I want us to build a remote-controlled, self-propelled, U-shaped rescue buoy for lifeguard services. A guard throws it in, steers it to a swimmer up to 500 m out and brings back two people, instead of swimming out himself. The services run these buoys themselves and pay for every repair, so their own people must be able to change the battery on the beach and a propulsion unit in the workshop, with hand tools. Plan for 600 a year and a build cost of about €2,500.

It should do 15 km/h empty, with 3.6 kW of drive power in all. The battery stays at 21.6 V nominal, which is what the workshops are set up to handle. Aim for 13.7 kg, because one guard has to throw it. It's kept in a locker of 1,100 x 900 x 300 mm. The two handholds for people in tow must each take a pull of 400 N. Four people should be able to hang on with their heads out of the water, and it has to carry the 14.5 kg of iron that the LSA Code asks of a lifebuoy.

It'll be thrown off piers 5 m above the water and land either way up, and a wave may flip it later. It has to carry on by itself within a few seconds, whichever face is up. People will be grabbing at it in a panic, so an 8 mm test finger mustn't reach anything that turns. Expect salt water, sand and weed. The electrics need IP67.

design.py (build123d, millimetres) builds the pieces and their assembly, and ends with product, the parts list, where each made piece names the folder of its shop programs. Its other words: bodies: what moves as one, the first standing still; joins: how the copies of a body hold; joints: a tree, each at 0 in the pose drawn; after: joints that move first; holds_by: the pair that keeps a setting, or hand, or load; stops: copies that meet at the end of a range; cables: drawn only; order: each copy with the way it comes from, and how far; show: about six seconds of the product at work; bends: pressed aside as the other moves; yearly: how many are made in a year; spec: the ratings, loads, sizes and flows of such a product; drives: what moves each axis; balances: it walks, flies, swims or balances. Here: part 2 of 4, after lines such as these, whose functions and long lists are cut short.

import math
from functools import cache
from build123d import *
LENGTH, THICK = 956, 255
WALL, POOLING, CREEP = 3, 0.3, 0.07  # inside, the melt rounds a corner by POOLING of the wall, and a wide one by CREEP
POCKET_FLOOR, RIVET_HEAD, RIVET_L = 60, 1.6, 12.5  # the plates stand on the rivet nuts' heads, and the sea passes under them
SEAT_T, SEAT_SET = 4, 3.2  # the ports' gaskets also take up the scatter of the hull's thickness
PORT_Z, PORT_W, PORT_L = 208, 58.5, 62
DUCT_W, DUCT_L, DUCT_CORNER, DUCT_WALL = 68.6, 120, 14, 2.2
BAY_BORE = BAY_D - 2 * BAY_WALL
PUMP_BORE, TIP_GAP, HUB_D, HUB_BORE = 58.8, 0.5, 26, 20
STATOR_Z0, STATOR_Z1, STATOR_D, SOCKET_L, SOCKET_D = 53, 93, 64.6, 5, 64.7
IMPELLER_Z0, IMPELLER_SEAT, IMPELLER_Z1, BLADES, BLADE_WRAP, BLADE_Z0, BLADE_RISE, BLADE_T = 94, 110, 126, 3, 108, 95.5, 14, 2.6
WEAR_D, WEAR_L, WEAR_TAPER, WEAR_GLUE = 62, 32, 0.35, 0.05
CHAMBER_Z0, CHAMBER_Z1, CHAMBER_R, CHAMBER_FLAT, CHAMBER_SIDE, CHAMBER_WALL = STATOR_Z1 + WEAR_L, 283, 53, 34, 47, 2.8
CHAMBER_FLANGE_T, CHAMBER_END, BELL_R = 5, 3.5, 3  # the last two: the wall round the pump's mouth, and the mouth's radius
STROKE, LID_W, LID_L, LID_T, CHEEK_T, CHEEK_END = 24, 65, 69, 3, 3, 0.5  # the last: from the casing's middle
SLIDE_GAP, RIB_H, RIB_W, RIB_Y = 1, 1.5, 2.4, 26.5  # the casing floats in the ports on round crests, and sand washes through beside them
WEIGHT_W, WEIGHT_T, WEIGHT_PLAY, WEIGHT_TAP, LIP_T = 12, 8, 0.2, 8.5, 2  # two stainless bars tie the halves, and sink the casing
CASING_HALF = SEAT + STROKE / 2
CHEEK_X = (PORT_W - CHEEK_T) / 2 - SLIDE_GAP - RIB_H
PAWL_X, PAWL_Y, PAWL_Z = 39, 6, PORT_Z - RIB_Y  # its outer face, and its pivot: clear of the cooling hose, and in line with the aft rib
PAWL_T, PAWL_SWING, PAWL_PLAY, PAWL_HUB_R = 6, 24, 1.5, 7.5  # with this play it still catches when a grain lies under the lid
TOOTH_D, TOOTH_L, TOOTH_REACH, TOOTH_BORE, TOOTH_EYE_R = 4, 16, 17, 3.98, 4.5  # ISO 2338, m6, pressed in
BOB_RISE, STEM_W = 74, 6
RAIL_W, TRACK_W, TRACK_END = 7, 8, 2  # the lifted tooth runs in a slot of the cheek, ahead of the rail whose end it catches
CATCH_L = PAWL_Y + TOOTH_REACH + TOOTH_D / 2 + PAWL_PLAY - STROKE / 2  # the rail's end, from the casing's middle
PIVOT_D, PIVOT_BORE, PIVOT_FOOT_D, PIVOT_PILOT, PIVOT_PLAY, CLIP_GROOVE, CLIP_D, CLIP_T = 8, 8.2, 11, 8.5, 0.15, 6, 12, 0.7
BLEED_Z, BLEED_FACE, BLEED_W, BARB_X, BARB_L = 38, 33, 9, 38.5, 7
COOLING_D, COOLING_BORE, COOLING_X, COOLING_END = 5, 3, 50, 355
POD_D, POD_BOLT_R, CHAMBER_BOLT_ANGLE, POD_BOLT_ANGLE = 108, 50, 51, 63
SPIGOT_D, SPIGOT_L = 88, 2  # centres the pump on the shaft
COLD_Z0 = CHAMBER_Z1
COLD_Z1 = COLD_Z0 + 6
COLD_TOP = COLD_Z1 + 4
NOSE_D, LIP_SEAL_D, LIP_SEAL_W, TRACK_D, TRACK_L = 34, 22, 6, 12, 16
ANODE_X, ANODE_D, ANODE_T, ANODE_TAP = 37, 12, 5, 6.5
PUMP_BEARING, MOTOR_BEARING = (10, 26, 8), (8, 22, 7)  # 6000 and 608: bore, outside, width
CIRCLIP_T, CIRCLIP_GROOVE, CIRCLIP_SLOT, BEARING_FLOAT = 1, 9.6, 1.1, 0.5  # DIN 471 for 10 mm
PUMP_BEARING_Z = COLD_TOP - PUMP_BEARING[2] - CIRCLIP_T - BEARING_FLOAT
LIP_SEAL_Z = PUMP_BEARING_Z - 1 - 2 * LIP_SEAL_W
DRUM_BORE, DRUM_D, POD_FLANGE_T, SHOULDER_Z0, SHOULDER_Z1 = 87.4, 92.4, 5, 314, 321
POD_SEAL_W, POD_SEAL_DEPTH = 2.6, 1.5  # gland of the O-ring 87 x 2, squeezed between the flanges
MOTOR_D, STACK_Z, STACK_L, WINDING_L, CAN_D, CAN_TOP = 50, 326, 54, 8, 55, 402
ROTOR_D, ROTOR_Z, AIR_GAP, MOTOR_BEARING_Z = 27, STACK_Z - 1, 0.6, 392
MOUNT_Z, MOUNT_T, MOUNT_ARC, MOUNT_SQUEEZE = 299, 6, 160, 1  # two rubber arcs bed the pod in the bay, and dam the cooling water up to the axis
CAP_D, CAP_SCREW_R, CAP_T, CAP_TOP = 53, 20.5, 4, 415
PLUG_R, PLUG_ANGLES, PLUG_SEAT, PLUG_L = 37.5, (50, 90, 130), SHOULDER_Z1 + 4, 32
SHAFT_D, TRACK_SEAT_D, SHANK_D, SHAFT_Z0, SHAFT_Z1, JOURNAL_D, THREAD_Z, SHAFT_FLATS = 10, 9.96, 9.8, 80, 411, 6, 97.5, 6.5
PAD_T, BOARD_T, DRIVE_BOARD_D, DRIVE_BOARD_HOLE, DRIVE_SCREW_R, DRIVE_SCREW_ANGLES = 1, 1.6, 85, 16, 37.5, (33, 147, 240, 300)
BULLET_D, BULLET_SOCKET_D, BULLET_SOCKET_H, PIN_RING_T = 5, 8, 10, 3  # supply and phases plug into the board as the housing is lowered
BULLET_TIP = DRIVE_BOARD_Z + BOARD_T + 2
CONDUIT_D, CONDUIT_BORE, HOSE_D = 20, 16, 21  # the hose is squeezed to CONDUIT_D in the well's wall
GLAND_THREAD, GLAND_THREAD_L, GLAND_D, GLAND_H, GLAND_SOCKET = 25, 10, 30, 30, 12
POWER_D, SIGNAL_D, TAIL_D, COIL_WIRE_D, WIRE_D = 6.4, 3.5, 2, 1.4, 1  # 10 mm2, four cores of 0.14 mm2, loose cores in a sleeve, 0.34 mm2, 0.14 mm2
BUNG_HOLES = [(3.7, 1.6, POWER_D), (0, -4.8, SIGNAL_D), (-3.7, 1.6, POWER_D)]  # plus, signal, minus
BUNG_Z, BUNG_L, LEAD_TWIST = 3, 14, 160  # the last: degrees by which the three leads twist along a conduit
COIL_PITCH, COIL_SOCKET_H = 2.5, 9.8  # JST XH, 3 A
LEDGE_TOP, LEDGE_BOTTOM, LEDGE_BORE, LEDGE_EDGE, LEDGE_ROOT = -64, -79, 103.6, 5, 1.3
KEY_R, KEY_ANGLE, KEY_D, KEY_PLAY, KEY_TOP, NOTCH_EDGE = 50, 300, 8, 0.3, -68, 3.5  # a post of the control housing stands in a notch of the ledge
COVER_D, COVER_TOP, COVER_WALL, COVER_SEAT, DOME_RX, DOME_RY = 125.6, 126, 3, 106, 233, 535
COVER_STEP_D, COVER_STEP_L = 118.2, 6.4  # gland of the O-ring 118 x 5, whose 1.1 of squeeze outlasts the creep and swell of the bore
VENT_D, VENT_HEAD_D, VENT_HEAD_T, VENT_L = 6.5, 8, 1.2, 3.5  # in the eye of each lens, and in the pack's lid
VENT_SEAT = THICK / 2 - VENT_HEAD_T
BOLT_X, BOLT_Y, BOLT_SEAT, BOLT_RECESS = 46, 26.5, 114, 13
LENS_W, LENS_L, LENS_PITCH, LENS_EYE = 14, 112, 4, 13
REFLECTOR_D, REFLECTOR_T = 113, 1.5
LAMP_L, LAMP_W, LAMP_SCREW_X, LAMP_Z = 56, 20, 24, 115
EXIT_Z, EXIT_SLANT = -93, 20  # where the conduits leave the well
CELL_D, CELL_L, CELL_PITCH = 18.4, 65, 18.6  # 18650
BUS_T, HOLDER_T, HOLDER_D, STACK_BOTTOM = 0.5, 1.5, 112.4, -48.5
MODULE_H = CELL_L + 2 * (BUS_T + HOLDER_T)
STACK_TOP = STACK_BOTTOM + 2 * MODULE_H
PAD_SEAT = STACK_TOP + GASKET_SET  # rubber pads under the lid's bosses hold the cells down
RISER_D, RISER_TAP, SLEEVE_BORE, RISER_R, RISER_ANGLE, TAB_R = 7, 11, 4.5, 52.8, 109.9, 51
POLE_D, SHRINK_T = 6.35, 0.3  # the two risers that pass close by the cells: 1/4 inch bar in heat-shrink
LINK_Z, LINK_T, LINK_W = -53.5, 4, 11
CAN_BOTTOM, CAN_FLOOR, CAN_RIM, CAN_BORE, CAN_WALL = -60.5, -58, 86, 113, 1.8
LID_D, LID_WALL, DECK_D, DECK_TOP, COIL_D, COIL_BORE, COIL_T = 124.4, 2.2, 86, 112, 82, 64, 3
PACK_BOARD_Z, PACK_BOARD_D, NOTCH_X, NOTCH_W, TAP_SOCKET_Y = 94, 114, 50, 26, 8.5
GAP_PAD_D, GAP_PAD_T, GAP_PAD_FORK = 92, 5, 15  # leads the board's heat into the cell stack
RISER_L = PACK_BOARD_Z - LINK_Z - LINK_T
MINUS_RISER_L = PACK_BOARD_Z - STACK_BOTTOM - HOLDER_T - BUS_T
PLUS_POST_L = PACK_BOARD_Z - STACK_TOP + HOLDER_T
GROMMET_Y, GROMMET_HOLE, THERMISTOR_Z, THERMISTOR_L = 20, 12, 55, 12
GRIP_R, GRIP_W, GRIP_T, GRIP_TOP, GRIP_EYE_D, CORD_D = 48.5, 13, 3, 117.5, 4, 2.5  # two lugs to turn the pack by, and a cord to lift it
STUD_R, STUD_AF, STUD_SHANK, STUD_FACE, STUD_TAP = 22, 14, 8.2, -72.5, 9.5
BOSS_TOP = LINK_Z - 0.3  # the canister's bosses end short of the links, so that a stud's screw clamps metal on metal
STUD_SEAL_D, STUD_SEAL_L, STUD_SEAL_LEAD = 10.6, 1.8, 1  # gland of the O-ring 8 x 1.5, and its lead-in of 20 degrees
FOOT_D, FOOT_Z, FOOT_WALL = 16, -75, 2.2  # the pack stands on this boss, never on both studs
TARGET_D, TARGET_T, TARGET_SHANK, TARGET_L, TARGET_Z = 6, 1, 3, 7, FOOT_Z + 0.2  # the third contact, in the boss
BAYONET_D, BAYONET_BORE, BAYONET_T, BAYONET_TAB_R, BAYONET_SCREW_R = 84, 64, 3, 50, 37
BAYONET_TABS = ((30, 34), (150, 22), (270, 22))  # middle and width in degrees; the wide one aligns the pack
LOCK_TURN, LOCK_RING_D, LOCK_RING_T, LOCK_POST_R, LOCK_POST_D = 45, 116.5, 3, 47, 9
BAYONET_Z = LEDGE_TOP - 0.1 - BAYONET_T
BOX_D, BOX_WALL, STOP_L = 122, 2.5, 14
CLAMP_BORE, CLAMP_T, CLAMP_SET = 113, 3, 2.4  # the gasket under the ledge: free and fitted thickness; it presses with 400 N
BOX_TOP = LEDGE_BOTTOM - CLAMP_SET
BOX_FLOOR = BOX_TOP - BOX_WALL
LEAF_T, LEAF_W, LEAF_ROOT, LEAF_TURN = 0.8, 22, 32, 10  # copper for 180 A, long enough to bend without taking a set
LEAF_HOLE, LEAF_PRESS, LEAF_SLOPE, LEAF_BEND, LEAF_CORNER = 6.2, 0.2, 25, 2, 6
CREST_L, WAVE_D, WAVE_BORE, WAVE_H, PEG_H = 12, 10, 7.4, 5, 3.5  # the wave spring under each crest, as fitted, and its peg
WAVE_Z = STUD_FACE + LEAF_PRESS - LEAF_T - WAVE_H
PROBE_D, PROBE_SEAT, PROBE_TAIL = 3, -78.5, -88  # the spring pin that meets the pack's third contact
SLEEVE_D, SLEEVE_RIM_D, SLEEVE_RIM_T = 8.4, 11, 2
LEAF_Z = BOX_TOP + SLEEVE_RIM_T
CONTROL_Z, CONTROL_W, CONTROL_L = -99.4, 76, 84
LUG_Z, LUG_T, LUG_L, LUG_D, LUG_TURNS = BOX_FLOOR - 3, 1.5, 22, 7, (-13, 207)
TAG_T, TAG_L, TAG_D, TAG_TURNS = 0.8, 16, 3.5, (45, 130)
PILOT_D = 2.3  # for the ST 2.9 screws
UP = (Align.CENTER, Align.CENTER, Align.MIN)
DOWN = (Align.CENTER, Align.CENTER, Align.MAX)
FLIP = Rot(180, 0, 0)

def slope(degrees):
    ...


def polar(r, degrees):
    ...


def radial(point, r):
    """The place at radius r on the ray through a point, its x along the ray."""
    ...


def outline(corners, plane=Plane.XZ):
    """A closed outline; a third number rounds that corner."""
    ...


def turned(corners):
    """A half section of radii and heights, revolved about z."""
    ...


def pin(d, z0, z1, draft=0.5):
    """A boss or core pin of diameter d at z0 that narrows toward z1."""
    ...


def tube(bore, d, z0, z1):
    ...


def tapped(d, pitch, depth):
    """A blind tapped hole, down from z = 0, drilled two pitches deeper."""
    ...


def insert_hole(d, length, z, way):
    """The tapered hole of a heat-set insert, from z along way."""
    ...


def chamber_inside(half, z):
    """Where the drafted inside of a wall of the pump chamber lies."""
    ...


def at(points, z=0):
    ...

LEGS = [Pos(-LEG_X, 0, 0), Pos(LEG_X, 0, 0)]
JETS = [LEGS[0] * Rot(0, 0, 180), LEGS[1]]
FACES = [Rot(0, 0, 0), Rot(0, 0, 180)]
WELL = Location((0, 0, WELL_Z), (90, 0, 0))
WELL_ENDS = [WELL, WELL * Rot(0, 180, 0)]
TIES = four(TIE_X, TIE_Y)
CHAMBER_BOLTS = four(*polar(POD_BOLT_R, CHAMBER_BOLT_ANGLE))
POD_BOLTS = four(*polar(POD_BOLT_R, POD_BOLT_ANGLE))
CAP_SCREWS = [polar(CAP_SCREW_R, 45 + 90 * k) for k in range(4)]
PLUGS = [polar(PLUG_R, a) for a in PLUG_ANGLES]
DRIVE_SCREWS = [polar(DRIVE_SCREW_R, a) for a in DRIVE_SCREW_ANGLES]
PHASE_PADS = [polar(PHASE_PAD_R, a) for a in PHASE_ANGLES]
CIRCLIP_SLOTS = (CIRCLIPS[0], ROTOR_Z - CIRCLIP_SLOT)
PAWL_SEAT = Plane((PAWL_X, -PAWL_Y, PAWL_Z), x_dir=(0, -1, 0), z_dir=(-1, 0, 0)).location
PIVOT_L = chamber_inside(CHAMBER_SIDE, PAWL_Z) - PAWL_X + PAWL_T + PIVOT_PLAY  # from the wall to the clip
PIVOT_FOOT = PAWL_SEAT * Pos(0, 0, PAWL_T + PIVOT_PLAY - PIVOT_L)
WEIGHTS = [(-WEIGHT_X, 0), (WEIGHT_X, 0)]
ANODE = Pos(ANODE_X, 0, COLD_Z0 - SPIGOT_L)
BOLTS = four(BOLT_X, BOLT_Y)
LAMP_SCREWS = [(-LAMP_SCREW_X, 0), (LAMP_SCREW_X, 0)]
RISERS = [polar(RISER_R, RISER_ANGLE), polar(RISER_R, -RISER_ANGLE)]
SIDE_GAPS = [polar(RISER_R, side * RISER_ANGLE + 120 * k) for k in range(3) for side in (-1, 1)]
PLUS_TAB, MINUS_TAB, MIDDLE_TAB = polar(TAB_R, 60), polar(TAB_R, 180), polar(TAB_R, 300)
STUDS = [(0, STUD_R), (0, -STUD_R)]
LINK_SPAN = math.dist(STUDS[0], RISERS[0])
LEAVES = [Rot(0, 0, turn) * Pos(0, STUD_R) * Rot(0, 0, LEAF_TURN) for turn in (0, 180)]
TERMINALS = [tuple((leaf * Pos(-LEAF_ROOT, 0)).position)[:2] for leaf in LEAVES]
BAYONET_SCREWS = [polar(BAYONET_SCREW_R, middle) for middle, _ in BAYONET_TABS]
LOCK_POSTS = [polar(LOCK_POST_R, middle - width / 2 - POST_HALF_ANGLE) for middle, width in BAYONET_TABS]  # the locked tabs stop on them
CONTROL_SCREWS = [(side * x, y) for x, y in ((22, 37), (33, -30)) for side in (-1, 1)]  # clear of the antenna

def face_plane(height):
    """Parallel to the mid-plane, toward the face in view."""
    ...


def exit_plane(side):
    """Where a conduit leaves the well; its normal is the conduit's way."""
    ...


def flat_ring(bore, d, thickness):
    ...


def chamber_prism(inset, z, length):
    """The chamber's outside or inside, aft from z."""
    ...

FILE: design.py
def chamber_moulding(stock=0):
    """With stock on the flange's face, which is turned."""
    z0, z1, collar = CHAMBER_Z0, CHAMBER_Z1, STATOR_Z1 - SOCKET_L
    socket, seat, bore, end = SOCKET_D / 2, WEAR_D / 2, PUMP_BORE / 2, CHAMBER_Z0 + CHAMBER_END
    with BuildPart() as part:
        add(chamber_prism(0, z1, z1 - z0))
        with Locations((0, 0, z0)):
            Box(POD_D, 2 * CHAMBER_FLAT, z1 - z0, align=UP, mode=Mode.INTERSECT)
        add(pin(POD_D, z1 + stock, z1 - CHAMBER_FLANGE_T, 1))
        add(pin(SOCKET_D + 5.4, z0, collar))
        for x, y in TIES:
            with BuildSketch(Plane.XY.offset(z0)):
                with Locations(radial((x, y), socket + 4.5)):
                    Rectangle(7, 3.2)
                with Locations((x, y)):
                    Circle(5.2)
            extrude(amount=z0 - collar, dir=(0, 0, -1), taper=0.5)
        bell = turned([(0, z0), (bore, z0), (bore + 0.1, end, BELL_R), (POD_D, end), (POD_D, z1 + 1), (0, z1 + 1)])
        add(chamber_prism(CHAMBER_WALL, z1 + stock, z1 + stock - z0) & bell, mode=Mode.SUBTRACT)
        revolve(outline([(0, collar), (socket + 0.6, collar), (socket + 0.04, collar + 2), (socket, STATOR_Z1), (seat + WEAR_TAPER, STATOR_Z1), (seat, z0), (0, z0)]), Axis.Z, mode=Mode.SUBTRACT)
        with Locations(*TIES):
            add([insert_hole(4, 8, collar, 1), pin(5, end, collar + 14)], mode=Mode.SUBTRACT)
        with Locations(*at(CHAMBER_BOLTS, z1)):
            Hole(2.25, CHAMBER_FLANGE_T)
        with Locations((COOLING_X, 0, z1)):
            Hole(COOLING_D / 2 + 0.25, CHAMBER_FLANGE_T)
        for face in FACES:
            add(face * port(), mode=Mode.SUBTRACT)
    return part.part


def make_chamber():
    """Its flange is bedded on the cold plate in liquid gasket."""
    with BuildPart() as part:
        add(chamber_moulding())
        with Locations((0, 0, CHAMBER_Z1)):
            Hole(SPIGOT_D / 2 + 0.02, SPIGOT_L + 0.2)
        with Locations(*[face * PIVOT_FOOT for face in FACES]):
            Hole(1.6, CHAMBER_WALL + 1)
    return part.part


def port():
    with BuildPart() as part:
        with BuildSketch(face_plane(CHAMBER_FLAT - 5)):
            with Locations((0, PORT_Z)):
                RectangleRounded(PORT_W, PORT_L, 1.5)
        extrude(amount=5, taper=-0.5)
    return part.part


def make_seat_gasket():
    with BuildPart() as part:
        with BuildSketch():
            RectangleRounded(DUCT_W + 2 * DUCT_WALL + 2, DUCT_L + 2 * DUCT_WALL + 2, DUCT_CORNER + DUCT_WALL + 1)
            RectangleRounded(PORT_W + 1, PORT_L + 1, 2, mode=Mode.SUBTRACT)
        extrude(amount=SEAT_T)
    return part.part


def make_casing_half():
    """A lid with two cheeks; z = 0 is the casing's middle. Only the cheeks' round edges and ribs can touch the ports."""
    length, crest, rib = PORT_L - 2 * SLIDE_GAP, PORT_W / 2 - SLIDE_GAP, (CHEEK_T + RIB_W) / 2 + RIB_H
    with BuildPart() as part:
        with BuildSketch(Plane.XY.offset(CASING_HALF)):
            RectangleRounded(LID_W, LID_L, 5)
        extrude(amount=LID_T, taper=2)
        with BuildSketch(Plane.XY.offset(CASING_HALF)):
            with GridLocations(2 * CHEEK_X, 0, 2, 1):
                RectangleRounded(CHEEK_T, length, 1.4)
        extrude(amount=CASING_HALF - CHEEK_END, dir=(0, 0, -1), taper=0.5)
        with BuildSketch(Plane.XY.offset(CASING_HALF)):
            with GridLocations(2 * crest - rib, 2 * RIB_Y, 2, 2):
                SlotOverall(rib, RIB_W)
            with GridLocations(2 * CHEEK_X - CHEEK_T - LIP_T / 2, WEIGHT_W + 2 * WEIGHT_PLAY + LIP_T, 2, 2):
                Rectangle(2 * LIP_T, LIP_T)  # each weight lies between two lips
        extrude(amount=CASING_HALF - CHEEK_END, dir=(0, 0, -1), taper=0.5)
        rail, end, draft = RAIL_W - length / 2, CATCH_L - PAWL_PLAY + STROKE + TRACK_END, slope(0.5)
        track = [(-length, 0), (-length, CATCH_L), (rail - (end - CATCH_L) * draft, CATCH_L), (rail, end, 2), (rail + TRACK_W, end, 2), (rail + TRACK_W + end * draft, 0)]
        extrude(outline(track, Plane.YZ.offset(CHEEK_X)), CHEEK_T + RIB_H, both=True, mode=Mode.SUBTRACT)  # for the pawl's tooth
        with Locations(*WEIGHTS):
            add(pin(4.6, CASING_HALF + LID_T, CASING_HALF), mode=Mode.SUBTRACT)
    return part.part


def make_casing_weight():
    """Its length sets the stroke."""
    with BuildPart() as part:
        with BuildSketch():
            Rectangle(WEIGHT_T, WEIGHT_W)
        extrude(amount=CASING_HALF, both=True)
        add([end * Pos(0, 0, CASING_HALF) * tapped(4, 0.7, WEIGHT_TAP) for end in (Pos(), FLIP)], mode=Mode.SUBTRACT)
    return part.part


def make_pawl():
    """The origin is the pivot, and the tooth lies on x, in line with its load. Caught or lifted, the bob lies on a wall of the chamber."""
    half = math.radians(PAWL_SWING / 2)
    lean = half - math.asin(PAWL_Y / (BOB_RISE * math.cos(half)))
    bob = (BOB_RISE * math.sin(lean), BOB_RISE * math.cos(lean))
    with BuildPart() as part:
        with BuildSketch() as sketch:
            Circle(PAWL_HUB_R)
            SlotCenterPoint((TOOTH_REACH / 2, 0), (TOOTH_REACH, 0), 2 * TOOTH_EYE_R)
            Rectangle(STEM_W, BOB_RISE, -math.degrees(lean), align=(Align.CENTER, Align.MIN))
            with Locations(bob):
                Circle(chamber_inside(CHAMBER_FLAT, PAWL_Z + BOB_RISE * math.cos(half)) - PAWL_Y - bob[0])
            fillet(sketch.vertices().sort_by_distance((*bob, 0))[:2], STEM_W / 2)
        extrude(amount=PAWL_T)
        with Locations((0, 0, PAWL_T)):
            Hole(PIVOT_BORE / 2, PAWL_T)
        with Locations((TOOTH_REACH, 0, PAWL_T)):
            Hole(TOOTH_BORE / 2, PAWL_T)
    return part.part


def pivot_section():
    """From the chamber's side wall to the clip."""
    foot, r, groove = PIVOT_FOOT_D / 2, PIVOT_D / 2, CLIP_GROOVE / 2
    shoulder, slot = PIVOT_L - PAWL_T - 2 * PIVOT_PLAY, PIVOT_L + CLIP_T + 0.05
    return [(0, 0), (foot, 0), (foot, shoulder), (r, shoulder), (r, PIVOT_L), (groove, PIVOT_L), (groove, slot), (r, slot), (r, slot + 1.2), (r - 0.4, slot + 1.6), (0, slot + 1.6)]


def make_pivot():
    with BuildPart() as part:
        revolve(outline(pivot_section()), Axis.Z)
        add(turned([(0, 0), (PILOT_D / 2, 0), (PILOT_D / 2, PIVOT_PILOT), (0, PIVOT_PILOT + 0.3 * PILOT_D)]), mode=Mode.SUBTRACT)
    return part.part


# ---------------------------------------------------------------- motor pod


def cold_plate_section():
    seal, bearing, nose, spigot, pilot = LIP_SEAL_D / 2, PUMP_BEARING[1] / 2, NOSE_D / 2, DRUM_BORE / 2 - 0.03, SPIGOT_D / 2 - 0.02
    z0, wet, floor = LIP_SEAL_Z - 2, COLD_Z0 - SPIGOT_L, PUMP_BEARING_Z - BEARING_FLOAT
    return [(7, z0), (nose - 3, z0), (nose, z0 + 3), (nose, wet), (pilot - 0.5, wet), (pilot, wet + 0.5), (pilot, COLD_Z0), (POD_D / 2 - 0.5, COLD_Z0), (POD_D / 2, COLD_Z0 + 0.5),
            (POD_D / 2, COLD_Z1), (spigot, COLD_Z1), (spigot, COLD_TOP - 0.8), (spigot - 0.5, COLD_TOP), (bearing + 0.4, COLD_TOP), (bearing, COLD_TOP - 0.4), (bearing, floor),
            (seal + 0.4, floor), (seal, floor - 0.5), (seal, LIP_SEAL_Z), (7, LIP_SEAL_Z)]


def make_cold_plate():
    """Its wet side closes the pump chamber and cools the drive."""
    with BuildPart() as part:
        revolve(outline(cold_plate_section()), Axis.Z)
        with Locations(*at(CHAMBER_BOLTS + POD_BOLTS, COLD_Z1)):
            Hole(2, COLD_Z1 - COLD_Z0)  # M4
        with Locations((COOLING_X, 0, COLD_Z1)):
            Hole(COOLING_D / 2 + 0.25, COLD_Z1 - COLD_Z0)
        with Locations(*at(DRIVE_SCREWS, COLD_TOP)):
            add(tapped(3, 0.5, 6.4), mode=Mode.SUBTRACT)
        add(ANODE * FLIP * tapped(4, 0.7, ANODE_TAP), mode=Mode.SUBTRACT)
    return part.part


def motor_housing_section():
    drum, bore, bearing, can = DRUM_BORE / 2, MOTOR_D / 2 + 0.02, MOTOR_BEARING[1] / 2, CAN_D / 2
    flange, stack_top = COLD_Z1 + POD_FLANGE_T, STACK_Z + STACK_L
    return [(drum + POD_SEAL_W, COLD_Z1), (POD_D / 2, COLD_Z1), (POD_D / 2, flange - 1), (POD_D / 2 - 1, flange), (DRUM_D / 2, flange), (DRUM_D / 2, SHOULDER_Z1), (can, SHOULDER_Z1),
            (can, CAN_TOP - 0.5), (can - 0.5, CAN_TOP), (bearing + 1.2, CAN_TOP), (bearing + 1.2, CAN_TOP - 2), (bearing, CAN_TOP - 2), (bearing, MOTOR_BEARING_Z), (9.5, MOTOR_BEARING_Z),
            (9.5, MOTOR_BEARING_Z - 2), (bore - 1.5, MOTOR_BEARING_Z - 2), (bore - 1.5, stack_top), (bore, stack_top), (bore, SHOULDER_Z0 + 1), (bore + 1, SHOULDER_Z0),
            (drum, SHOULDER_Z0), (drum, COLD_Z1 + POD_SEAL_DEPTH), (drum + POD_SEAL_W, COLD_Z1 + POD_SEAL_DEPTH)]


def make_motor_housing():
    """The drum at its foot is the drive's own chamber. The can lies in the bay's water, 10 K warmer than that at full power."""
    with BuildPart() as part:
        revolve(outline(motor_housing_section()), Axis.Z)
        with Locations(*at(POD_BOLTS, COLD_Z1 + POD_FLANGE_T)):
            Hole(2.25, POD_FLANGE_T)
        with Locations((COOLING_X, 0, COLD_Z1 + POD_FLANGE_T)):
            Hole(COOLING_D / 2 + 0.25, POD_FLANGE_T)
        with Locations(*at(PLUGS, SHOULDER_Z1)):
            Hole(6, SHOULDER_Z1 - SHOULDER_Z0)  # M12 x 1.5
        with Locations(*at(CAP_SCREWS, CAN_TOP)):
            add(tapped(3, 0.5, 7), mode=Mode.SUBTRACT)
    return part.part


def make_pod_mount():
    with BuildPart() as part:
        with BuildSketch():
            add(sector(BAY_BORE / 2 + MOUNT_SQUEEZE, 90, MOUNT_ARC))
            Circle(DRUM_D / 2, mode=Mode.SUBTRACT)
        extrude(amount=MOUNT_T)
    return part.part


def end_cap_section():
    spigot, low, rim = MOTOR_BEARING[1] / 2 - 0.03, MOTOR_BEARING_Z + MOTOR_BEARING[2], CAN_TOP + CAP_T
    return [(9, low), (spigot - 0.4, low), (spigot, low + 0.6), (spigot, CAN_TOP), (CAP_D / 2, CAN_TOP), (CAP_D / 2, rim), (12, rim), (12, CAP_TOP - 1), (11, CAP_TOP),
            (0, CAP_TOP), (0, CAP_TOP - 2.5), (9, CAP_TOP - 2.5)]


def make_end_cap():
    with BuildPart() as part:
        revolve(outline(end_cap_section()), Axis.Z)
        with Locations(*at(CAP_SCREWS, CAN_TOP + CAP_T)):
            Hole(1.7, CAP_T)
    return part.part


def shaft_section():
    """The pump bearing slips over shank and sleeve seat, and is pressed only on its own seat."""
    r, track, shank, journal, track_z = SHAFT_D / 2, TRACK_SEAT_D / 2, SHANK_D / 2, JOURNAL_D / 2, PUMP_BEARING_Z - TRACK_L
    return [(0, SHAFT_Z0), (journal - 0.5, SHAFT_Z0), (journal, SHAFT_Z0 + 0.5), (journal, THREAD_Z), (3.2, THREAD_Z), (4, THREAD_Z + 0.8), (4, IMPELLER_Z1), (shank - 0.2, IMPELLER_Z1),
            (shank, IMPELLER_Z1 + 0.6), (shank, track_z - 1), (track, track_z), (track, PUMP_BEARING_Z), (r, PUMP_BEARING_Z + 0.3), (r, MOTOR_BEARING_Z - 0.3), (r - 0.3, MOTOR_BEARING_Z),
            (4, MOTOR_BEARING_Z), (4, SHAFT_Z1 - 0.7), (3.3, SHAFT_Z1), (0, SHAFT_Z1)]


def make_shaft():
    with BuildPart() as part:
        revolve(outline(shaft_section()), Axis.Z)
        add([tube(CIRCLIP_GROOVE, SHAFT_D + 1, z, z + CIRCLIP_SLOT) for z in CIRCLIP_SLOTS], mode=Mode.SUBTRACT)
        with Locations((0, 0, THREAD_Z)), GridLocations(SHAFT_FLATS + 2, 0, 2, 1):
            Box(2, SHAFT_D, IMPELLER_Z1 - THREAD_Z, align=UP, mode=Mode.SUBTRACT)  # the flats that drive the impeller
    return part.part


def bullet(top):
    r = BULLET_D / 2
    return turned([(0, BULLET_TIP), (r - 1, BULLET_TIP), (r, BULLET_TIP + 1.5), (r, top), (0, top)])


def make_motor_stator():
    """Its phases end in three pins on a potted ring; a jig clocks them while it is bonded in."""
    bore, r, top = ROTOR_D / 2 + AIR_GAP, MOTOR_D / 2, STACK_Z + STACK_L
    low, high = STACK_Z - WINDING_L - PIN_RING_T, top + WINDING_L
    with BuildPart() as part:
        revolve(outline([(bore, low), (r - 2, low, 1), (r - 2, STACK_Z), (r, STACK_Z), (r, top), (r - 2, top), (r - 2, high, 3), (bore + 1, high, 3), (bore + 1, top), (bore, top)]), Axis.Z)
        with Locations(*PHASE_PADS):
            add(bullet(low))
    return part.part


def make_motor_rotor():
    return tube(SHAFT_D + 0.04, ROTOR_D, ROTOR_Z, STACK_Z + STACK_L + 1)


def drive_disc(thickness):
    with BuildPart() as part:
        with BuildSketch():
            Circle(DRIVE_BOARD_D / 2)
            Circle(DRIVE_BOARD_HOLE / 2, mode=Mode.SUBTRACT)
            with Locations(*DRIVE_SCREWS):
                Circle(1.6, mode=Mode.SUBTRACT)
        extrude(amount=thickness)
    return part.part


def make_drive_board():
    return drive_disc(BOARD_T)


def make_thermal_pad():
    return drive_disc(PAD_T)


# ---------------------------------------------------------------- round covers


def over_dome(sketch_at_top):
    """Sweeps a section, drawn at the top of the dome, across the cover."""
    with BuildPart() as part:
        axis = Axis((0, 0, COVER_TOP - DOME_RX), (0, 1, 0))
        revolve(sketch_at_top.rotate(axis, -25), axis, 50)
    return part.part


def dome(inset):
    reach, top = COVER_D / 2 + 5, COVER_TOP - inset
    drop = reach**2 / (2 * DOME_RY)
    with BuildSketch(Plane.YZ) as section:
        with BuildLine():
            arc = ThreePointArc((-reach, top - drop), (0, top), (reach, top - drop))
            Polyline(arc @ 1, (reach, 60), (-reach, 60), arc @ 0)
        make_face()
    return over_dome(section.sketch)


def lens_strip():
    with BuildSketch(Plane.YZ) as section:
        with BuildLine():
            arc = ThreePointArc((-LENS_W / 2, COVER_TOP - 0.2), (0, THICK / 2), (LENS_W / 2, COVER_TOP - 0.2))
            Polyline(arc @ 1, (LENS_W / 2, COVER_TOP - 1), (-LENS_W / 2, COVER_TOP - 1), arc @ 0)
        make_face()
    axis = Axis((0, 0, COVER_TOP - DOME_RX), (0, 1, 0))
    flute = extrude(outline([(0, THICK / 2 - 0.7), (1.2, THICK / 2 + 0.5), (-1.2, THICK / 2 + 0.5)]), LENS_W, both=True, mode=Mode.PRIVATE)
    step = math.degrees(LENS_PITCH / DOME_RX)
    with BuildPart() as part:
        add(over_dome(section.sketch))
        add(pin(LENS_L, COVER_SEAT, THICK / 2 + 1, 1), mode=Mode.INTERSECT)
        add([flute.rotate(axis, side * k * step) for k in range(3, int(LENS_L / 2 / LENS_PITCH)) for side in (-1, 1)], mode=Mode.SUBTRACT)
        add(tube(LENS_EYE - 2, LENS_EYE, THICK / 2 - 0.9, THICK / 2 + 1), mode=Mode.SUBTRACT)
    return part.part


def make_cover():
    r, step, ledge = COVER_D / 2, COVER_STEP_D / 2, COVER_SEAT + COVER_STEP_L
    with BuildPart() as part:
        revolve(outline([(0, COVER_SEAT), (step - 0.08, COVER_SEAT), (step, ledge), (r, ledge), (r - 0.3, THICK / 2), (0, THICK / 2)]), Axis.Z)
        add(dome(0), mode=Mode.INTERSECT)
        bosses = [Pos(x, y) * turned([(0, COVER_SEAT), (6.2, COVER_SEAT), (6.3, BOLT_SEAT - 2.5), (8.5, BOLT_SEAT - 2.5), (8.7, COVER_TOP), (0, COVER_TOP)]) for x, y in BOLTS]
        add((pin(COVER_STEP_D - 4.4, COVER_SEAT, COVER_TOP, 1) & dome(COVER_WALL)) - bosses, mode=Mode.SUBTRACT)
        add(lens_strip())
        with Locations(*BOLTS):
            add(turned([(0, COVER_SEAT), (3.3, COVER_SEAT), (3.4, BOLT_SEAT), (BOLT_RECESS / 2 - 0.1, BOLT_SEAT), (BOLT_RECESS / 2 + 0.05, COVER_TOP), (0, COVER_TOP)]), mode=Mode.SUBTRACT)
        add([pin(VENT_D + 0.16, COVER_TOP - COVER_WALL - 1, VENT_SEAT), pin(VENT_HEAD_D + 0.2, THICK / 2, VENT_SEAT)], mode=Mode.SUBTRACT)
    return part.part


def make_reflector():
    with BuildPart() as part:
        with BuildSketch(Plane.XY.offset(COVER_SEAT)):
            Circle(REFLECTOR_D / 2)
            with Locations(*BOLTS):
                Circle(9, mode=Mode.SUBTRACT)
            SlotOverall(36, 8, mode=Mode.SUBTRACT)  # the lamp's window
        extrude(amount=COVER_TOP - COVER_SEAT)
        add(dome(COVER_WALL + 0.05), mode=Mode.INTERSECT)
        add(dome(COVER_WALL + 0.05 + REFLECTOR_T), mode=Mode.SUBTRACT)
    return part.part


def make_lamp_board():
    with BuildPart() as part:
        with BuildSketch():
            RectangleRounded(LAMP_L, LAMP_W, 2)
            with Locations(*LAMP_SCREWS):
                Circle(1.6, mode=Mode.SUBTRACT)
        extrude(amount=BOARD_T)
    return part.part


# ---------------------------------------------------------------- battery pack


def cell_sites():
    """27 cells in a honeycomb, as three sectors of nine."""
    rise = CELL_PITCH * math.sqrt(3) / 2
    grid = [(rise * (i + 2 / 3), CELL_PITCH * (j + i % 2 / 2)) for i in range(-4, 4) for j in range(-4, 4)]
    sites = [p for p in grid if math.hypot(*p) < (HOLDER_D - CELL_D) / 2]
    return [[p for p in sites if (math.degrees(math.atan2(p[1], p[0])) + 1) % 360 // 120 == k] for k in range(3)]


def post_sites():
    """The gaps between three cells."""
    cells = sum(cell_sites(), [])
    gaps = {(round(x + dx, 3), round(y + dy, 3)) for x, y in cells for dx, dy in (polar(CELL_PITCH / math.sqrt(3), 60 * k) for k in range(6))}
    gaps = [g for g in sorted(gaps) if sum(math.dist(g, c) < 0.6 * CELL_PITCH for c in cells) == 3]
    return [g for k, g in enumerate(gaps) if all(math.dist(g, h) > 1 for h in gaps[:k])]


def make_cell_holder():
    with BuildPart() as part:
        with BuildSketch():
            Circle(HOLDER_D / 2)
            with Locations(*sum(cell_sites(), [])):
                Circle(4.5, mode=Mode.SUBTRACT)  # the welder's window
            with Locations(*[radial(gap, RISER_R + 3) for gap in SIDE_GAPS]):
                SlotCenterToCenter(6, RISER_D + 0.8, mode=Mode.SUBTRACT)
            with PolarLocations(TAB_R + 4, 3, 60):
                SlotCenterToCenter(8, 11, mode=Mode.SUBTRACT)
        extrude(amount=HOLDER_T)
        with Locations(*post_sites()):
            add(pin(3.1, HOLDER_T, HOLDER_T + 8, 0.5))
    return part.part


def bus_plate(cells, tab):
    with BuildPart() as part:
        with BuildSketch():
            with Locations(*cells):
                RegularPolygon(CELL_PITCH / math.sqrt(3) + 0.01, 6)
            offset(amount=-1.2, kind=Kind.INTERSECTION)
            Circle(HOLDER_D / 2 - 1.5, mode=Mode.INTERSECT)
            with Locations(*post_sites()):
                Circle(1.8, mode=Mode.SUBTRACT)
            with Locations(*SIDE_GAPS):
                Circle(RISER_D / 2 + 1.5, mode=Mode.SUBTRACT)
            if tab:
                with Locations(Rot(0, 0, 60) * Pos(TAB_R - 4, 0)):
                    RectangleRounded(17.4, 14, 3)
                with Locations(PLUS_TAB):
                    Circle(2.15, mode=Mode.SUBTRACT)
        extrude(amount=BUS_T)
    return part.part


def make_end_plate():
    return bus_plate(cell_sites()[0], True)


def make_link_plate():
    return bus_plate(cell_sites()[1] + cell_sites()[2], False)


def rod_section(d, length):
    r = d / 2
    return [(0, 0), (r - 0.2, 0), (r, 0.2), (r, length - 0.2), (r - 0.2, length), (0, length)]


def riser(d, length):
    with BuildPart() as part:
        revolve(outline(rod_section(d, length)), Axis.Z)
        add([Pos(0, 0, length) * tapped(4, 0.7, RISER_TAP), FLIP * tapped(4, 0.7, RISER_TAP)], mode=Mode.SUBTRACT)
    return part.part

def make_riser():
    return riser(POLE_D, RISER_L)


def make_minus_riser():
    return riser(RISER_D, MINUS_RISER_L)


def make_plus_post():
    return tube(SLEEVE_BORE, RISER_D, 0, PLUS_POST_L)


def make_bridge():
    return tube(SLEEVE_BORE, RISER_D, 0, 2 * HOLDER_T)


def make_stud_link():
    """From a riser to its stud; the origin is the stud."""
    span = LINK_SPAN
    with BuildPart() as part:
        with BuildSketch():
            with BuildLine():
                ThreePointArc((0, LINK_W / 2), (-LINK_W / 2, 0), (0, -LINK_W / 2))
                Polyline((0, -LINK_W / 2), (span - 8, -LINK_W / 2), (span, -RISER_D / 2 - 0.2))
                ThreePointArc((span, -RISER_D / 2 - 0.2), (span + RISER_D / 2 + 0.2, 0), (span, RISER_D / 2 + 0.2))
                Polyline((span, RISER_D / 2 + 0.2), (span - 8, LINK_W / 2), (0, LINK_W / 2))
            make_face()
        extrude(amount=LINK_T)
        Hole(2.5, LINK_T)  # for the clinch stud M5
        with Locations((span, 0)):
            Hole(2.1, LINK_T)
    return part.part


def stud_section():
    r, corner = STUD_SHANK / 2, STUD_AF / math.sqrt(3)
    return [(0, STUD_FACE), (STUD_AF / 2 - 2, STUD_FACE), (corner + 0.1, STUD_FACE + 3.2), (corner + 0.1, CAN_BOTTOM), (r, CAN_BOTTOM), (r, LINK_Z - 0.8), (r - 0.3, LINK_Z), (0, LINK_Z)]


def make_contact_stud():
    with BuildPart() as part:
        revolve(outline(stud_section()), Axis.Z)
        with BuildSketch(Plane.XY.offset(STUD_FACE)):
            RegularPolygon(STUD_AF / 2, 6, major_radius=False)
        extrude(amount=30, mode=Mode.INTERSECT)
        add(Pos(0, 0, LINK_Z) * tapped(5, 0.8, STUD_TAP), mode=Mode.SUBTRACT)
    return part.part


def can_radius(z):
    return CAN_BORE / 2 + (z - CAN_FLOOR) * slope(0.5)


def make_canister():
    rim, foot = can_radius(CAN_RIM), can_radius(CAN_BOTTOM) + CAN_WALL
    gland, mouth, roof = STUD_SEAL_D / 2, CAN_BOTTOM + STUD_SEAL_LEAD, CAN_BOTTOM + STUD_SEAL_LEAD + STUD_SEAL_L
    with BuildPart() as part:
        revolve(outline([(0, CAN_BOTTOM), (foot, CAN_BOTTOM, 2.5), (rim + CAN_WALL, CAN_RIM - 2), (rim + 0.9, CAN_RIM - 2), (rim + 0.9, CAN_RIM), (rim, CAN_RIM),
                         (CAN_BORE / 2, CAN_FLOOR, 0.2), (0, CAN_FLOOR)]), Axis.Z)
        with BuildSketch(Plane.XY.offset(CAN_FLOOR)):
            with Locations(*[Rot(0, 0, a) * Pos(32, 0) for a in (0, 60, 160, 200, 300)]):
                Rectangle(34, 1.6)
        extrude(amount=STACK_BOTTOM - CAN_FLOOR, taper=1)  # ribs under the cells
        with Locations(*BAYONET_SCREWS):
            add([pin(7, CAN_BOTTOM, BAYONET_Z + BAYONET_T, 1), pin(6, CAN_FLOOR, CAN_FLOOR + 3.5, 1)])
            add(pin(PILOT_D, BAYONET_Z + BAYONET_T, CAN_FLOOR + 2), mode=Mode.SUBTRACT)
        with Locations(*STUDS):
            add(pin(14, CAN_FLOOR, BOSS_TOP, 1))
            add(turned([(0, CAN_BOTTOM), (gland + STUD_SEAL_LEAD * slope(20), CAN_BOTTOM), (gland, mouth), (gland, roof), (4.25, roof), (4.2, BOSS_TOP), (0, BOSS_TOP)]), mode=Mode.SUBTRACT)
        add(pin(FOOT_D, CAN_BOTTOM, FOOT_Z, 1))
        floor, head = FOOT_Z + FOOT_WALL, TARGET_Z + TARGET_T
        add([pin(FOOT_D - 2 * FOOT_WALL, CAN_FLOOR, floor, 1), pin(TARGET_SHANK + 0.1, head, floor), pin(TARGET_D + 0.2, FOOT_Z, head)], mode=Mode.SUBTRACT)
    return part.part


def lid_moulding():
    rim, shelf, deck, stack = can_radius(CAN_RIM), COVER_SEAT - LID_WALL, DECK_D / 2, HOLDER_D / 2 + 0.1
    with BuildPart() as part:
        revolve(outline([(0, DECK_TOP), (deck, DECK_TOP), (deck + 0.2, COVER_SEAT), (LID_D / 2, COVER_SEAT), (LID_D / 2, shelf), (rim + 2.2, shelf), (rim + 2, CAN_RIM - 2),
                         (rim + 0.95, CAN_RIM - 2), (rim + 0.95, CAN_RIM), (rim, CAN_RIM), (rim - 0.2, shelf), (deck - LID_WALL + 0.2, shelf), (deck - LID_WALL, DECK_TOP - LID_WALL),
                         (0, DECK_TOP - LID_WALL)]), Axis.Z)
        with Locations(*BOLTS):
            add(pin(12.6, shelf, CAN_RIM + 0.5))
            add(insert_hole(6, 10, COVER_SEAT, -1), mode=Mode.SUBTRACT)
        revolve(outline([(0, PAD_SEAT), (stack - 0.03, PAD_SEAT), (stack, STACK_TOP - HOLDER_T), (stack + 0.6, CAN_RIM), (0, CAN_RIM)]), Axis.Z, mode=Mode.SUBTRACT)  # the bosses' lips centre the cells
        with BuildSketch(Plane.XY.offset(COVER_SEAT)):
            with GridLocations(0, 2 * GRIP_R, 1, 2):
                RectangleRounded(GRIP_T, GRIP_W, 1)
        extrude(amount=GRIP_TOP - COVER_SEAT, taper=1)
        with Locations(*LAMP_SCREWS):
            add([pin(6.5, DECK_TOP, LAMP_Z, 1), pin(6, DECK_TOP - LID_WALL, LAMP_Z - 10.5, 1)])
            add(pin(PILOT_D, LAMP_Z, LAMP_Z - 9), mode=Mode.SUBTRACT)
        with Locations((0, GROMMET_Y, DECK_TOP)):
            Hole(GROMMET_HOLE / 2, LID_WALL)
        with Locations((0, -GROMMET_Y, DECK_TOP)):
            Hole(VENT_D / 2 + 0.05, LID_WALL)
    return part.part


def make_pack_lid():
    with BuildPart() as part:
        add(lid_moulding())
        with BuildSketch(Plane.YZ):
            with Locations((-GRIP_R, DECK_TOP), (GRIP_R, DECK_TOP)):
                Circle(GRIP_EYE_D / 2)
        extrude(amount=GRIP_T, both=True, mode=Mode.SUBTRACT)
    return part.part


def make_pack_board():
    with BuildPart() as part:
        with BuildSketch():
            Circle(PACK_BOARD_D / 2)
            with Locations(*BOLTS):
                Circle(7.2, mode=Mode.SUBTRACT)
            with Locations((PACK_BOARD_D / 2, 0)):
                RectangleRounded(PACK_BOARD_D - 2 * NOTCH_X, NOTCH_W, 1, mode=Mode.SUBTRACT)  # for the balance leads
            with Locations(*RISERS, PLUS_TAB, MINUS_TAB):
                Circle(SLEEVE_BORE / 2, mode=Mode.SUBTRACT)
        extrude(amount=BOARD_T)
    return part.part


def make_gap_pad():
    with BuildPart() as part:
        with BuildSketch():
            Circle(GAP_PAD_D / 2)
            for post in (*RISERS, PLUS_TAB, MINUS_TAB):
                with Locations(radial(post, GAP_PAD_D / 2)):
                    Rectangle(GAP_PAD_FORK, 2 * RISER_D)
                with Locations(radial(post, math.hypot(*post))):
                    Rectangle(RISER_D + 0.6, RISER_D + 0.6, mode=Mode.SUBTRACT)  # four forks locate it on the posts
            with Locations((0, GROMMET_Y)):
                RectangleRounded(5 * COIL_PITCH + 2, 7, 3, mode=Mode.SUBTRACT)  # for the pins of the coil's socket
        extrude(amount=GAP_PAD_T)
    return part.part


def sector(r, middle, width):
    with BuildSketch() as sketch:
        with BuildLine():
            arc = CenterArc((0, 0), r, middle - width / 2, width)
            Polyline(arc @ 1, (0, 0), arc @ 0)
        make_face()
    return sketch.sketch


def make_bayonet():
    with BuildPart() as part:
        with BuildSketch():
            Circle(BAYONET_D / 2)
            add([sector(BAYONET_TAB_R, *tab) for tab in BAYONET_TABS])
            Circle(BAYONET_BORE / 2, mode=Mode.SUBTRACT)
            with Locations(*BAYONET_SCREWS):
                Circle(1.6, mode=Mode.SUBTRACT)
        extrude(amount=BAYONET_T)
    return part.part


# ---------------------------------------------------------------- control housing


def make_lock_ring():
    with BuildPart() as part:
        with BuildSketch():
            Circle(LOCK_RING_D / 2)
            Circle(BAYONET_D / 2 + 0.6, mode=Mode.SUBTRACT)
            add([sector(BAYONET_TAB_R + 0.8, middle + LOCK_TURN, width + 3) for middle, width in BAYONET_TABS], mode=Mode.SUBTRACT)
        extrude(amount=LOCK_RING_T)
        with Locations(*at(LOCK_POSTS, LOCK_RING_T)):
            CounterSinkHole(1.7, 3.4, LOCK_RING_T, 90)
    return part.part


def make_control_housing():
    r, rim = BOX_D / 2, LID_D / 2
    with BuildPart() as part:
        revolve(outline([(0, BOX_TOP), (r, BOX_TOP, 1.5), (rim, -COVER_SEAT), (rim - BOX_WALL, -COVER_SEAT), (r - BOX_WALL, BOX_FLOOR), (0, BOX_FLOOR)]), Axis.Z)
        with Locations(*LOCK_POSTS):
            add(pin(LOCK_POST_D + 0.24, BOX_TOP, LEDGE_TOP))
            add([insert_hole(3, 5, LEDGE_TOP, -1), pin(4, BOX_FLOOR, LEDGE_TOP - 10.5)], mode=Mode.SUBTRACT)
        middle, width = BAYONET_TABS[0]
        with BuildSketch(Plane.XY.offset(BOX_TOP).rotated((0, 0, middle + width / 2 + LOCK_TURN))):
            with Locations((LOCK_POST_R, STOP_L / 2 - (LEDGE_TOP - BOX_TOP) * slope(0.5))):
                Rectangle(BOX_WALL, STOP_L)
        extrude(amount=LEDGE_TOP - BOX_TOP, taper=0.5)  # stops the wide tab under its slot
        with BuildSketch(Plane.XY.offset(BOX_FLOOR)):
            with Locations(*[radial(bolt, r - 3.5) for bolt in BOLTS]):
                Rectangle(5.6, 9)
        extrude(amount=BOX_FLOOR + COVER_SEAT, dir=(0, 0, -1), taper=0.5)  # ties the bosses to the wall
        with Locations(*BOLTS):
            add(pin(13, BOX_FLOOR, -COVER_SEAT))
            add([insert_hole(6, 10, -COVER_SEAT, 1), pin(6.5, BOX_TOP, -COVER_SEAT + 15.5)], mode=Mode.SUBTRACT)
        with Locations(*CONTROL_SCREWS):
            add(pin(6, BOX_FLOOR, CONTROL_Z))
            add(pin(PILOT_D, CONTROL_Z, BOX_FLOOR - 1), mode=Mode.SUBTRACT)
        with Locations(*at(TERMINALS, BOX_TOP)):
            Hole(SLEEVE_D / 2 + 0.1, BOX_WALL)
        with BuildSketch(Plane.XY.offset(BOX_TOP)):
            with Locations(*[leaf * Pos(12 - LEAF_ROOT, 0) for leaf in LEAVES]), GridLocations(0, LEAF_W + 2.4, 1, 2):
                Rectangle(8, 2)
        extrude(amount=SLEEVE_RIM_T + 1.5, taper=1)  # ribs keep the contact leaves square
        with Locations(*LEAVES):
            add([pin(WAVE_D + 1, BOX_TOP, WAVE_Z, 1), pin(WAVE_BORE - 0.4, WAVE_Z, WAVE_Z + PEG_H, 1)])
            add(pin(4, BOX_FLOOR, WAVE_Z + 1, 1), mode=Mode.SUBTRACT)
        with Locations(polar(KEY_R, KEY_ANGLE)):
            add(pin(KEY_D + 0.1, BOX_TOP, KEY_TOP))
            add(pin(3.6, BOX_FLOOR, KEY_TOP - 5), mode=Mode.SUBTRACT)
        add(pin(7, BOX_TOP, PROBE_SEAT, 1))
        add(pin(PROBE_D + 0.14, PROBE_SEAT, BOX_FLOOR), mode=Mode.SUBTRACT)
        for side in (-1, 1):
            add(cable_window(side), mode=Mode.SUBTRACT)
    return part.part


def cable_window(side):
    with BuildPart() as part:
        with BuildSketch(Plane((side * (BOX_D / 2 - 5), 0, EXIT_Z - 1), x_dir=(0, 1, 0), z_dir=(side, 0, 0))):
            RectangleRounded(22, 19.5, 5)
        extrude(amount=30, taper=-1)
    return part.part


def leaf_path():
    """Corners of the leaf's upper face, from its root to its tip: x along the stud's way, z."""
    root, crest = LEAF_Z + LEAF_T, STUD_FACE + LEAF_PRESS
    run = (crest - root) / slope(LEAF_SLOPE)
    return [(-LEAF_ROOT - 8, root), (-CREST_L / 2 - run, root), (-CREST_L / 2, crest), (CREST_L / 2, crest)]


def make_contact_leaf():
    top = leaf_path()
    shift = LEAF_T * slope(LEAF_SLOPE / 2)
    under = [(top[3][0], top[3][1] - LEAF_T), (top[2][0] + shift, top[2][1] - LEAF_T, LEAF_BEND), (top[1][0] + shift, top[1][1] - LEAF_T, LEAF_BEND + LEAF_T), (top[0][0], top[0][1] - LEAF_T)]
    with BuildPart() as part:
        extrude(outline([top[0], (*top[1], LEAF_BEND), (*top[2], LEAF_BEND + LEAF_T), top[3], *under]), LEAF_W / 2, both=True)
        fillet(part.faces().sort_by(Axis.X)[0].edges().filter_by(Axis.Z), LEAF_CORNER)
        with Locations((-LEAF_ROOT, 0, LEAF_Z)):
            Hole(LEAF_HOLE / 2, 2)
    return part.part


def make_ledge_gasket():
    return flat_ring(CLAMP_BORE, BOX_D - 1, CLAMP_T)


def terminal_sleeve_section():
    bore, r, rim = LEAF_HOLE / 2, SLEEVE_D / 2, SLEEVE_RIM_D / 2
    return [(bore, -BOX_WALL), (r, -BOX_WALL), (r, 0), (rim, 0), (rim, SLEEVE_RIM_T), (bore, SLEEVE_RIM_T)]


def make_terminal_sleeve():
    """It carries current and bolt load through the floor, so that no plastic creeps in the joint."""
    return turned(terminal_sleeve_section())


def make_control_board():
    with BuildPart() as part:
        with BuildSketch():
            RectangleRounded(CONTROL_W, CONTROL_L, 8)
            with Locations(*CONTROL_SCREWS, *LAMP_SCREWS):
                Circle(1.6, mode=Mode.SUBTRACT)
        extrude(amount=BOARD_T)
    return part.part


# ---------------------------------------------------------------- bought parts


def screw(d, length, head_d, head_h, key, dome=0):
    with BuildPart() as part:
        revolve(outline([(0, -length), (d / 2, -length), (d / 2, 0), (head_d / 2, 0), (head_d / 2, head_h, dome), (0, head_h)]), Axis.Z)
        with BuildSketch(Plane.XY.offset(head_h)):
            RegularPolygon(key / 2, 6, major_radius=False)
        extrude(amount=-0.55 * head_h, mode=Mode.SUBTRACT)
    return part.part


def cap_screw(d, length):  # ISO 4762
    return screw(d, length, {3: 5.5, 4: 7}[d], d, {3: 2.5, 4: 3}[d])


def button_screw(d, length):  # ISO 7380
    return screw(d, length, {3: 5.7, 4: 7.6, 6: 10.5}[d], 0.55 * d, {3: 2, 4: 2.5, 6: 4}[d], 0.45 * d)


def tapping_screw(length):  # ST 2.9
    return screw(2.9, length, 5.5, 2.4, 2, 1)


def countersunk_screw(d, length):  # ISO 10642
    with BuildPart() as part:
        revolve(outline([(0, -length), (d / 2, -length), (d / 2, -0.62 * d), (1.12 * d, 0), (0, 0)]), Axis.Z)
        with BuildSketch():
            RegularPolygon(0.32 * d, 6, major_radius=False)
        extrude(amount=-0.4 * d, mode=Mode.SUBTRACT)
    return part.part


def nut(d, flats, height, collar=0):
    with BuildPart() as part:
        with BuildSketch():
            RegularPolygon(flats / 2, 6, major_radius=False)
        extrude(amount=height)
        if collar:
            Cylinder(0.47 * flats, height + collar, align=UP)
        Hole(d / 2, height + collar)
    return part.part


def make_terminal_bolt():  # ISO 4017 M6 x 18
    with BuildPart() as part:
        with BuildSketch():
            RegularPolygon(5, 6, major_radius=False)
        extrude(amount=4)
        Cylinder(3, 18, align=DOWN)
    return part.part


def o_ring(bore, cord):
    with BuildPart() as part:
        Torus((bore + cord) / 2, cord / 2)
    return part.part


def make_rivet_nut():
    """As set, with its bulge behind the hull's wall."""
    return turned([(2, RIVET_HEAD), (4.5, RIVET_HEAD), (4.5, 0), (3.02, 0), (3.02, -WALL - 0.1), (4, -WALL - 0.1), (4, -WALL - 1.5), (3, -WALL - 1.5), (3, -RIVET_L), (0, -RIVET_L),
                   (0, 0.8 - RIVET_L), (2, 0.8 - RIVET_L)])


def make_conduit_gland():  # M25 x 1.5
    with BuildPart() as part:
        revolve(outline([(0, -GLAND_THREAD_L), (GLAND_THREAD / 2, -GLAND_THREAD_L), (GLAND_THREAD / 2, 0), (GLAND_D / 2 - 1, 0), (GLAND_D / 2 - 1, GLAND_H, 3), (HOSE_D / 2 - 0.2, GLAND_H),
                         (HOSE_D / 2 - 0.2, GLAND_H - GLAND_SOCKET), (0, GLAND_H - GLAND_SOCKET)]), Axis.Z)
        add(nut(GLAND_THREAD, GLAND_D, 6))
        for x, y, d in BUNG_HOLES:
            with Locations((x, -y)):
                Hole(d / 2, GLAND_H)
    return part.part


def panel_socket(power):  # M12 x 1.5 in the panel, M12 x 1 for the plug
    hexagon = PLUG_SEAT - SHOULDER_Z1
    with BuildPart() as part:
        add(pin(12, SHOULDER_Z0, PLUG_SEAT + 9, 0))
        add(Pos(0, 0, SHOULDER_Z1) * nut(12, 15, hexagon))
        if power:
            add(bullet(SHOULDER_Z0))
    return part.part


def cable_plug(d):
    return turned([(6, 0), (8, 0), (8, 18), (d / 2 + 1.5, 22), (d / 2 + 1, PLUG_L), (0, PLUG_L), (0, 10), (6, 10)])


def make_board_socket():
    r, bore = BULLET_SOCKET_D / 2, BULLET_D / 2
    return turned([(0, 0), (r, 0), (r, BULLET_SOCKET_H), (bore + 0.8, BULLET_SOCKET_H), (bore, BULLET_SOCKET_H - 1), (bore, 1), (0, 1)])


def make_elbow():  # M5; the barb points along -x
    rise = BARB_X - BLEED_FACE
    with BuildPart() as part:
        Box(8, 8, rise + 3.5, align=UP)
        Cylinder(2.5, 4, align=DOWN)
        barb = Plane((0, 0, rise), z_dir=(-1, 0, 0))
        add(barb * pin(COOLING_BORE + 0.4, 0, 4 + BARB_L, 0))
        add([pin(2.4, -4, rise + 1.2, 0), barb * pin(2.4, 0, 4 + BARB_L, 0)], mode=Mode.SUBTRACT)
    return part.part


def make_pawl_tooth():  # ISO 2338
    r = TOOTH_D / 2
    return turned([(0, 0), (r - 0.4, 0), (r, 0.4), (r, TOOTH_L - 0.4), (r - 0.4, TOOTH_L), (0, TOOTH_L)])


def make_e_clip():  # DIN 6799
    with BuildPart() as part:
        with BuildSketch():
            Circle(CLIP_D / 2)
            Circle(CLIP_GROOVE / 2, mode=Mode.SUBTRACT)
            Rectangle(CLIP_D, 0.84 * CLIP_GROOVE, align=(Align.MIN, Align.CENTER), mode=Mode.SUBTRACT)
        extrude(amount=CLIP_T)
    return part.part


def make_circlip():
    with BuildPart() as part:
        with BuildSketch():
            with Locations((-0.4, 0)):
                Circle(CIRCLIP_GROOVE / 2 + 1.4)
            Circle(CIRCLIP_GROOVE / 2 - 0.03, mode=Mode.SUBTRACT)  # it springs shut on the groove's floor
            Rectangle(SHAFT_D, 1.5, align=(Align.MIN, Align.CENTER), mode=Mode.SUBTRACT)
        extrude(amount=CIRCLIP_T)
    return part.part


def make_seal_sleeve():
    r, bore = TRACK_D / 2, SHAFT_D / 2
    return turned([(bore, -TRACK_L), (r - 0.6, -TRACK_L), (r, 1.8 - TRACK_L), (r, 0), (bore, 0)])


def make_lip_seal():
    r, w, track = LIP_SEAL_D / 2 + 0.1, LIP_SEAL_W, TRACK_D / 2
    return turned([(r, 0), (r, w), (track + 0.6, w), (track - 0.2, 1.5), (track + 0.6, 0.6), (track + 1.8, 0.6), (track + 1.8, w - 1.5), (r - 1.5, w - 1.5), (r - 1.5, 0)])


def make_vent():
    r, head = VENT_D / 2, VENT_HEAD_D / 2
    return turned([(0, VENT_HEAD_T), (head, VENT_HEAD_T, 0.5), (head, 0), (r, 0), (r, -VENT_L), (2.5, -VENT_L), (2.5, 0.5), (0, 0.5)])


def make_target():
    return turned([(0, 0), (TARGET_D / 2, 0), (TARGET_D / 2, TARGET_T), (TARGET_SHANK / 2, TARGET_T), (TARGET_SHANK / 2, TARGET_L), (0, TARGET_L)])


def make_spring_pin():
    """As pressed in by the pack."""
    r, collar = PROBE_D / 2, PROBE_SEAT + 0.8
    return turned([(0, PROBE_TAIL), (r, PROBE_TAIL), (r, PROBE_SEAT), (r + 0.6, PROBE_SEAT), (r + 0.6, collar), (1, collar), (1, TARGET_Z, 0.6), (0, TARGET_Z)])


def make_cell():
    return turned([(0, 0), (CELL_D / 2 - 0.8, 0), (CELL_D / 2, 0.8), (CELL_D / 2, CELL_L - 1.2), (3.3, CELL_L - 1.2), (3.3, CELL_L), (0, CELL_L)])


def make_thermistor():
    with BuildPart() as part:
        with BuildSketch():
            add(sector(CELL_D / 2 + 0.7, 0, 24))
            Circle(CELL_D / 2, mode=Mode.SUBTRACT)
        extrude(amount=THERMISTOR_L)
    return part.part


def lug(palm, barrel, reach, thickness):
    with BuildPart() as part:
        with BuildSketch():
            SlotCenterPoint((reach / 5, 0), (0, 0), palm)
        extrude(amount=thickness)
        with BuildSketch(Plane.YZ.offset(reach * 0.55)):
            with Locations((0, barrel / 2)):
                Circle(barrel / 2)
        extrude(amount=reach * 0.45)
        Hole(3.2, thickness)
    return part.part


def make_cable_seal():
    with BuildPart() as part:
        with BuildSketch():
            Circle(CONDUIT_BORE / 2 + 0.3)
            for x, y, d in BUNG_HOLES:
                with Locations((x, y)):
                    Circle(d / 2, mode=Mode.SUBTRACT)
        extrude(amount=BUNG_L)
    return part.part


def make_grommet():
    r = GROMMET_HOLE / 2
    with BuildPart() as part:
        revolve(outline([(0, 1.5), (r + 1.5, 1.5), (r + 1.5, 0), (r, 0), (r, -LID_WALL), (r + 1.5, -LID_WALL), (r + 1.5, -LID_WALL - 1.5), (0, -LID_WALL - 1.5)]), Axis.Z)
        for pitches, d in ((1, WIRE_D), (3, COIL_WIRE_D)):
            with GridLocations(pitches * COIL_PITCH, 0, 2, 1):
                Hole(d / 2, LID_WALL + 2)
    return part.part


# ---------------------------------------------------------------- where the copies lie


def in_jets(*places):
    return [jet * place for jet in JETS for place in places]


def in_legs(*places):
    return [one * place for one in LEGS for place in places]


def in_well(*places):
    return [WELL * place for place in places]


def height(z):
    return Pos(0, 0, z)


CASINGS = [place * Pos(0, STROKE / 2, PORT_Z) * face * Rot(90, 0, 0) for place in LEGS for face in FACES]
MODULES = [STACK_BOTTOM, STACK_BOTTOM + MODULE_H]
BUS_LAYERS = [height(z + HOLDER_T + up * (CELL_L + BUS_T)) * Rot(0, 0, turn) for z, up, turn in ((MODULES[0], 0, 120), (MODULES[0], 1, 240), (MODULES[1], 0, 240), (MODULES[1], 1, 0))]
HOLDERS = [place for z in MODULES for place in (height(z), height(z + MODULE_H) * FLIP)]
CELLS = [Pos(x, y, z + MODULE_H / 2) * (FLIP if k == upturned else Rot(0, 0, 0)) * height(-CELL_L / 2)
         for z, upturned in zip(MODULES, (0, 1)) for k, cells in enumerate(cell_sites()) for x, y in cells]
LINKS = [Pos(*stud, LINK_Z) * Rot(0, 0, math.degrees(math.atan2(riser_at[1] - stud[1], riser_at[0] - stud[0]))) for stud, riser_at in zip(STUDS, RISERS)]
LUGS = [Pos(x, y, LUG_Z - k * LUG_T) * Rot(0, 0, turn + 180 * pole) * FLIP for pole, (x, y) in enumerate(TERMINALS) for k, turn in enumerate(LUG_TURNS)]
TAGS = [Pos(x, y, LUG_Z - 2 * LUG_T) * Rot(0, 0, turn) * FLIP for (x, y), turn in zip(TERMINALS, TAG_TURNS)]
TAP_GAP = polar(RISER_R, 120 - RISER_ANGLE)
FELT_CELL = min(cell_sites()[0], key=lambda site: math.dist(site, TAP_GAP))
THERMISTOR = Pos(*FELT_CELL, THERMISTOR_Z) * radial((TAP_GAP[0] - FELT_CELL[0], TAP_GAP[1] - FELT_CELL[1]), 0)
LAMPS = [end * height(LAMP_Z) for end in WELL_ENDS]
PAWLS = in_legs(FACES[0] * PAWL_SEAT * Rot(0, 0, PAWL_SWING), FACES[1] * PAWL_SEAT)
PIVOTS = in_legs(*[face * PIVOT_FOOT for face in FACES])
SOCKETS = [Pos(x, y) * Rot(0, 0, a + 30) for (x, y), a in zip(PLUGS, PLUG_ANGLES)]
VENTS = [WELL * Pos(0, -GROMMET_Y, DECK_TOP), *[end * height(VENT_SEAT) for end in WELL_ENDS]]
BUNGS = [exit_plane(side).location * Rot(0, 0, 90 - 90 * side) * height(BUNG_Z) for side in (-1, 1)]
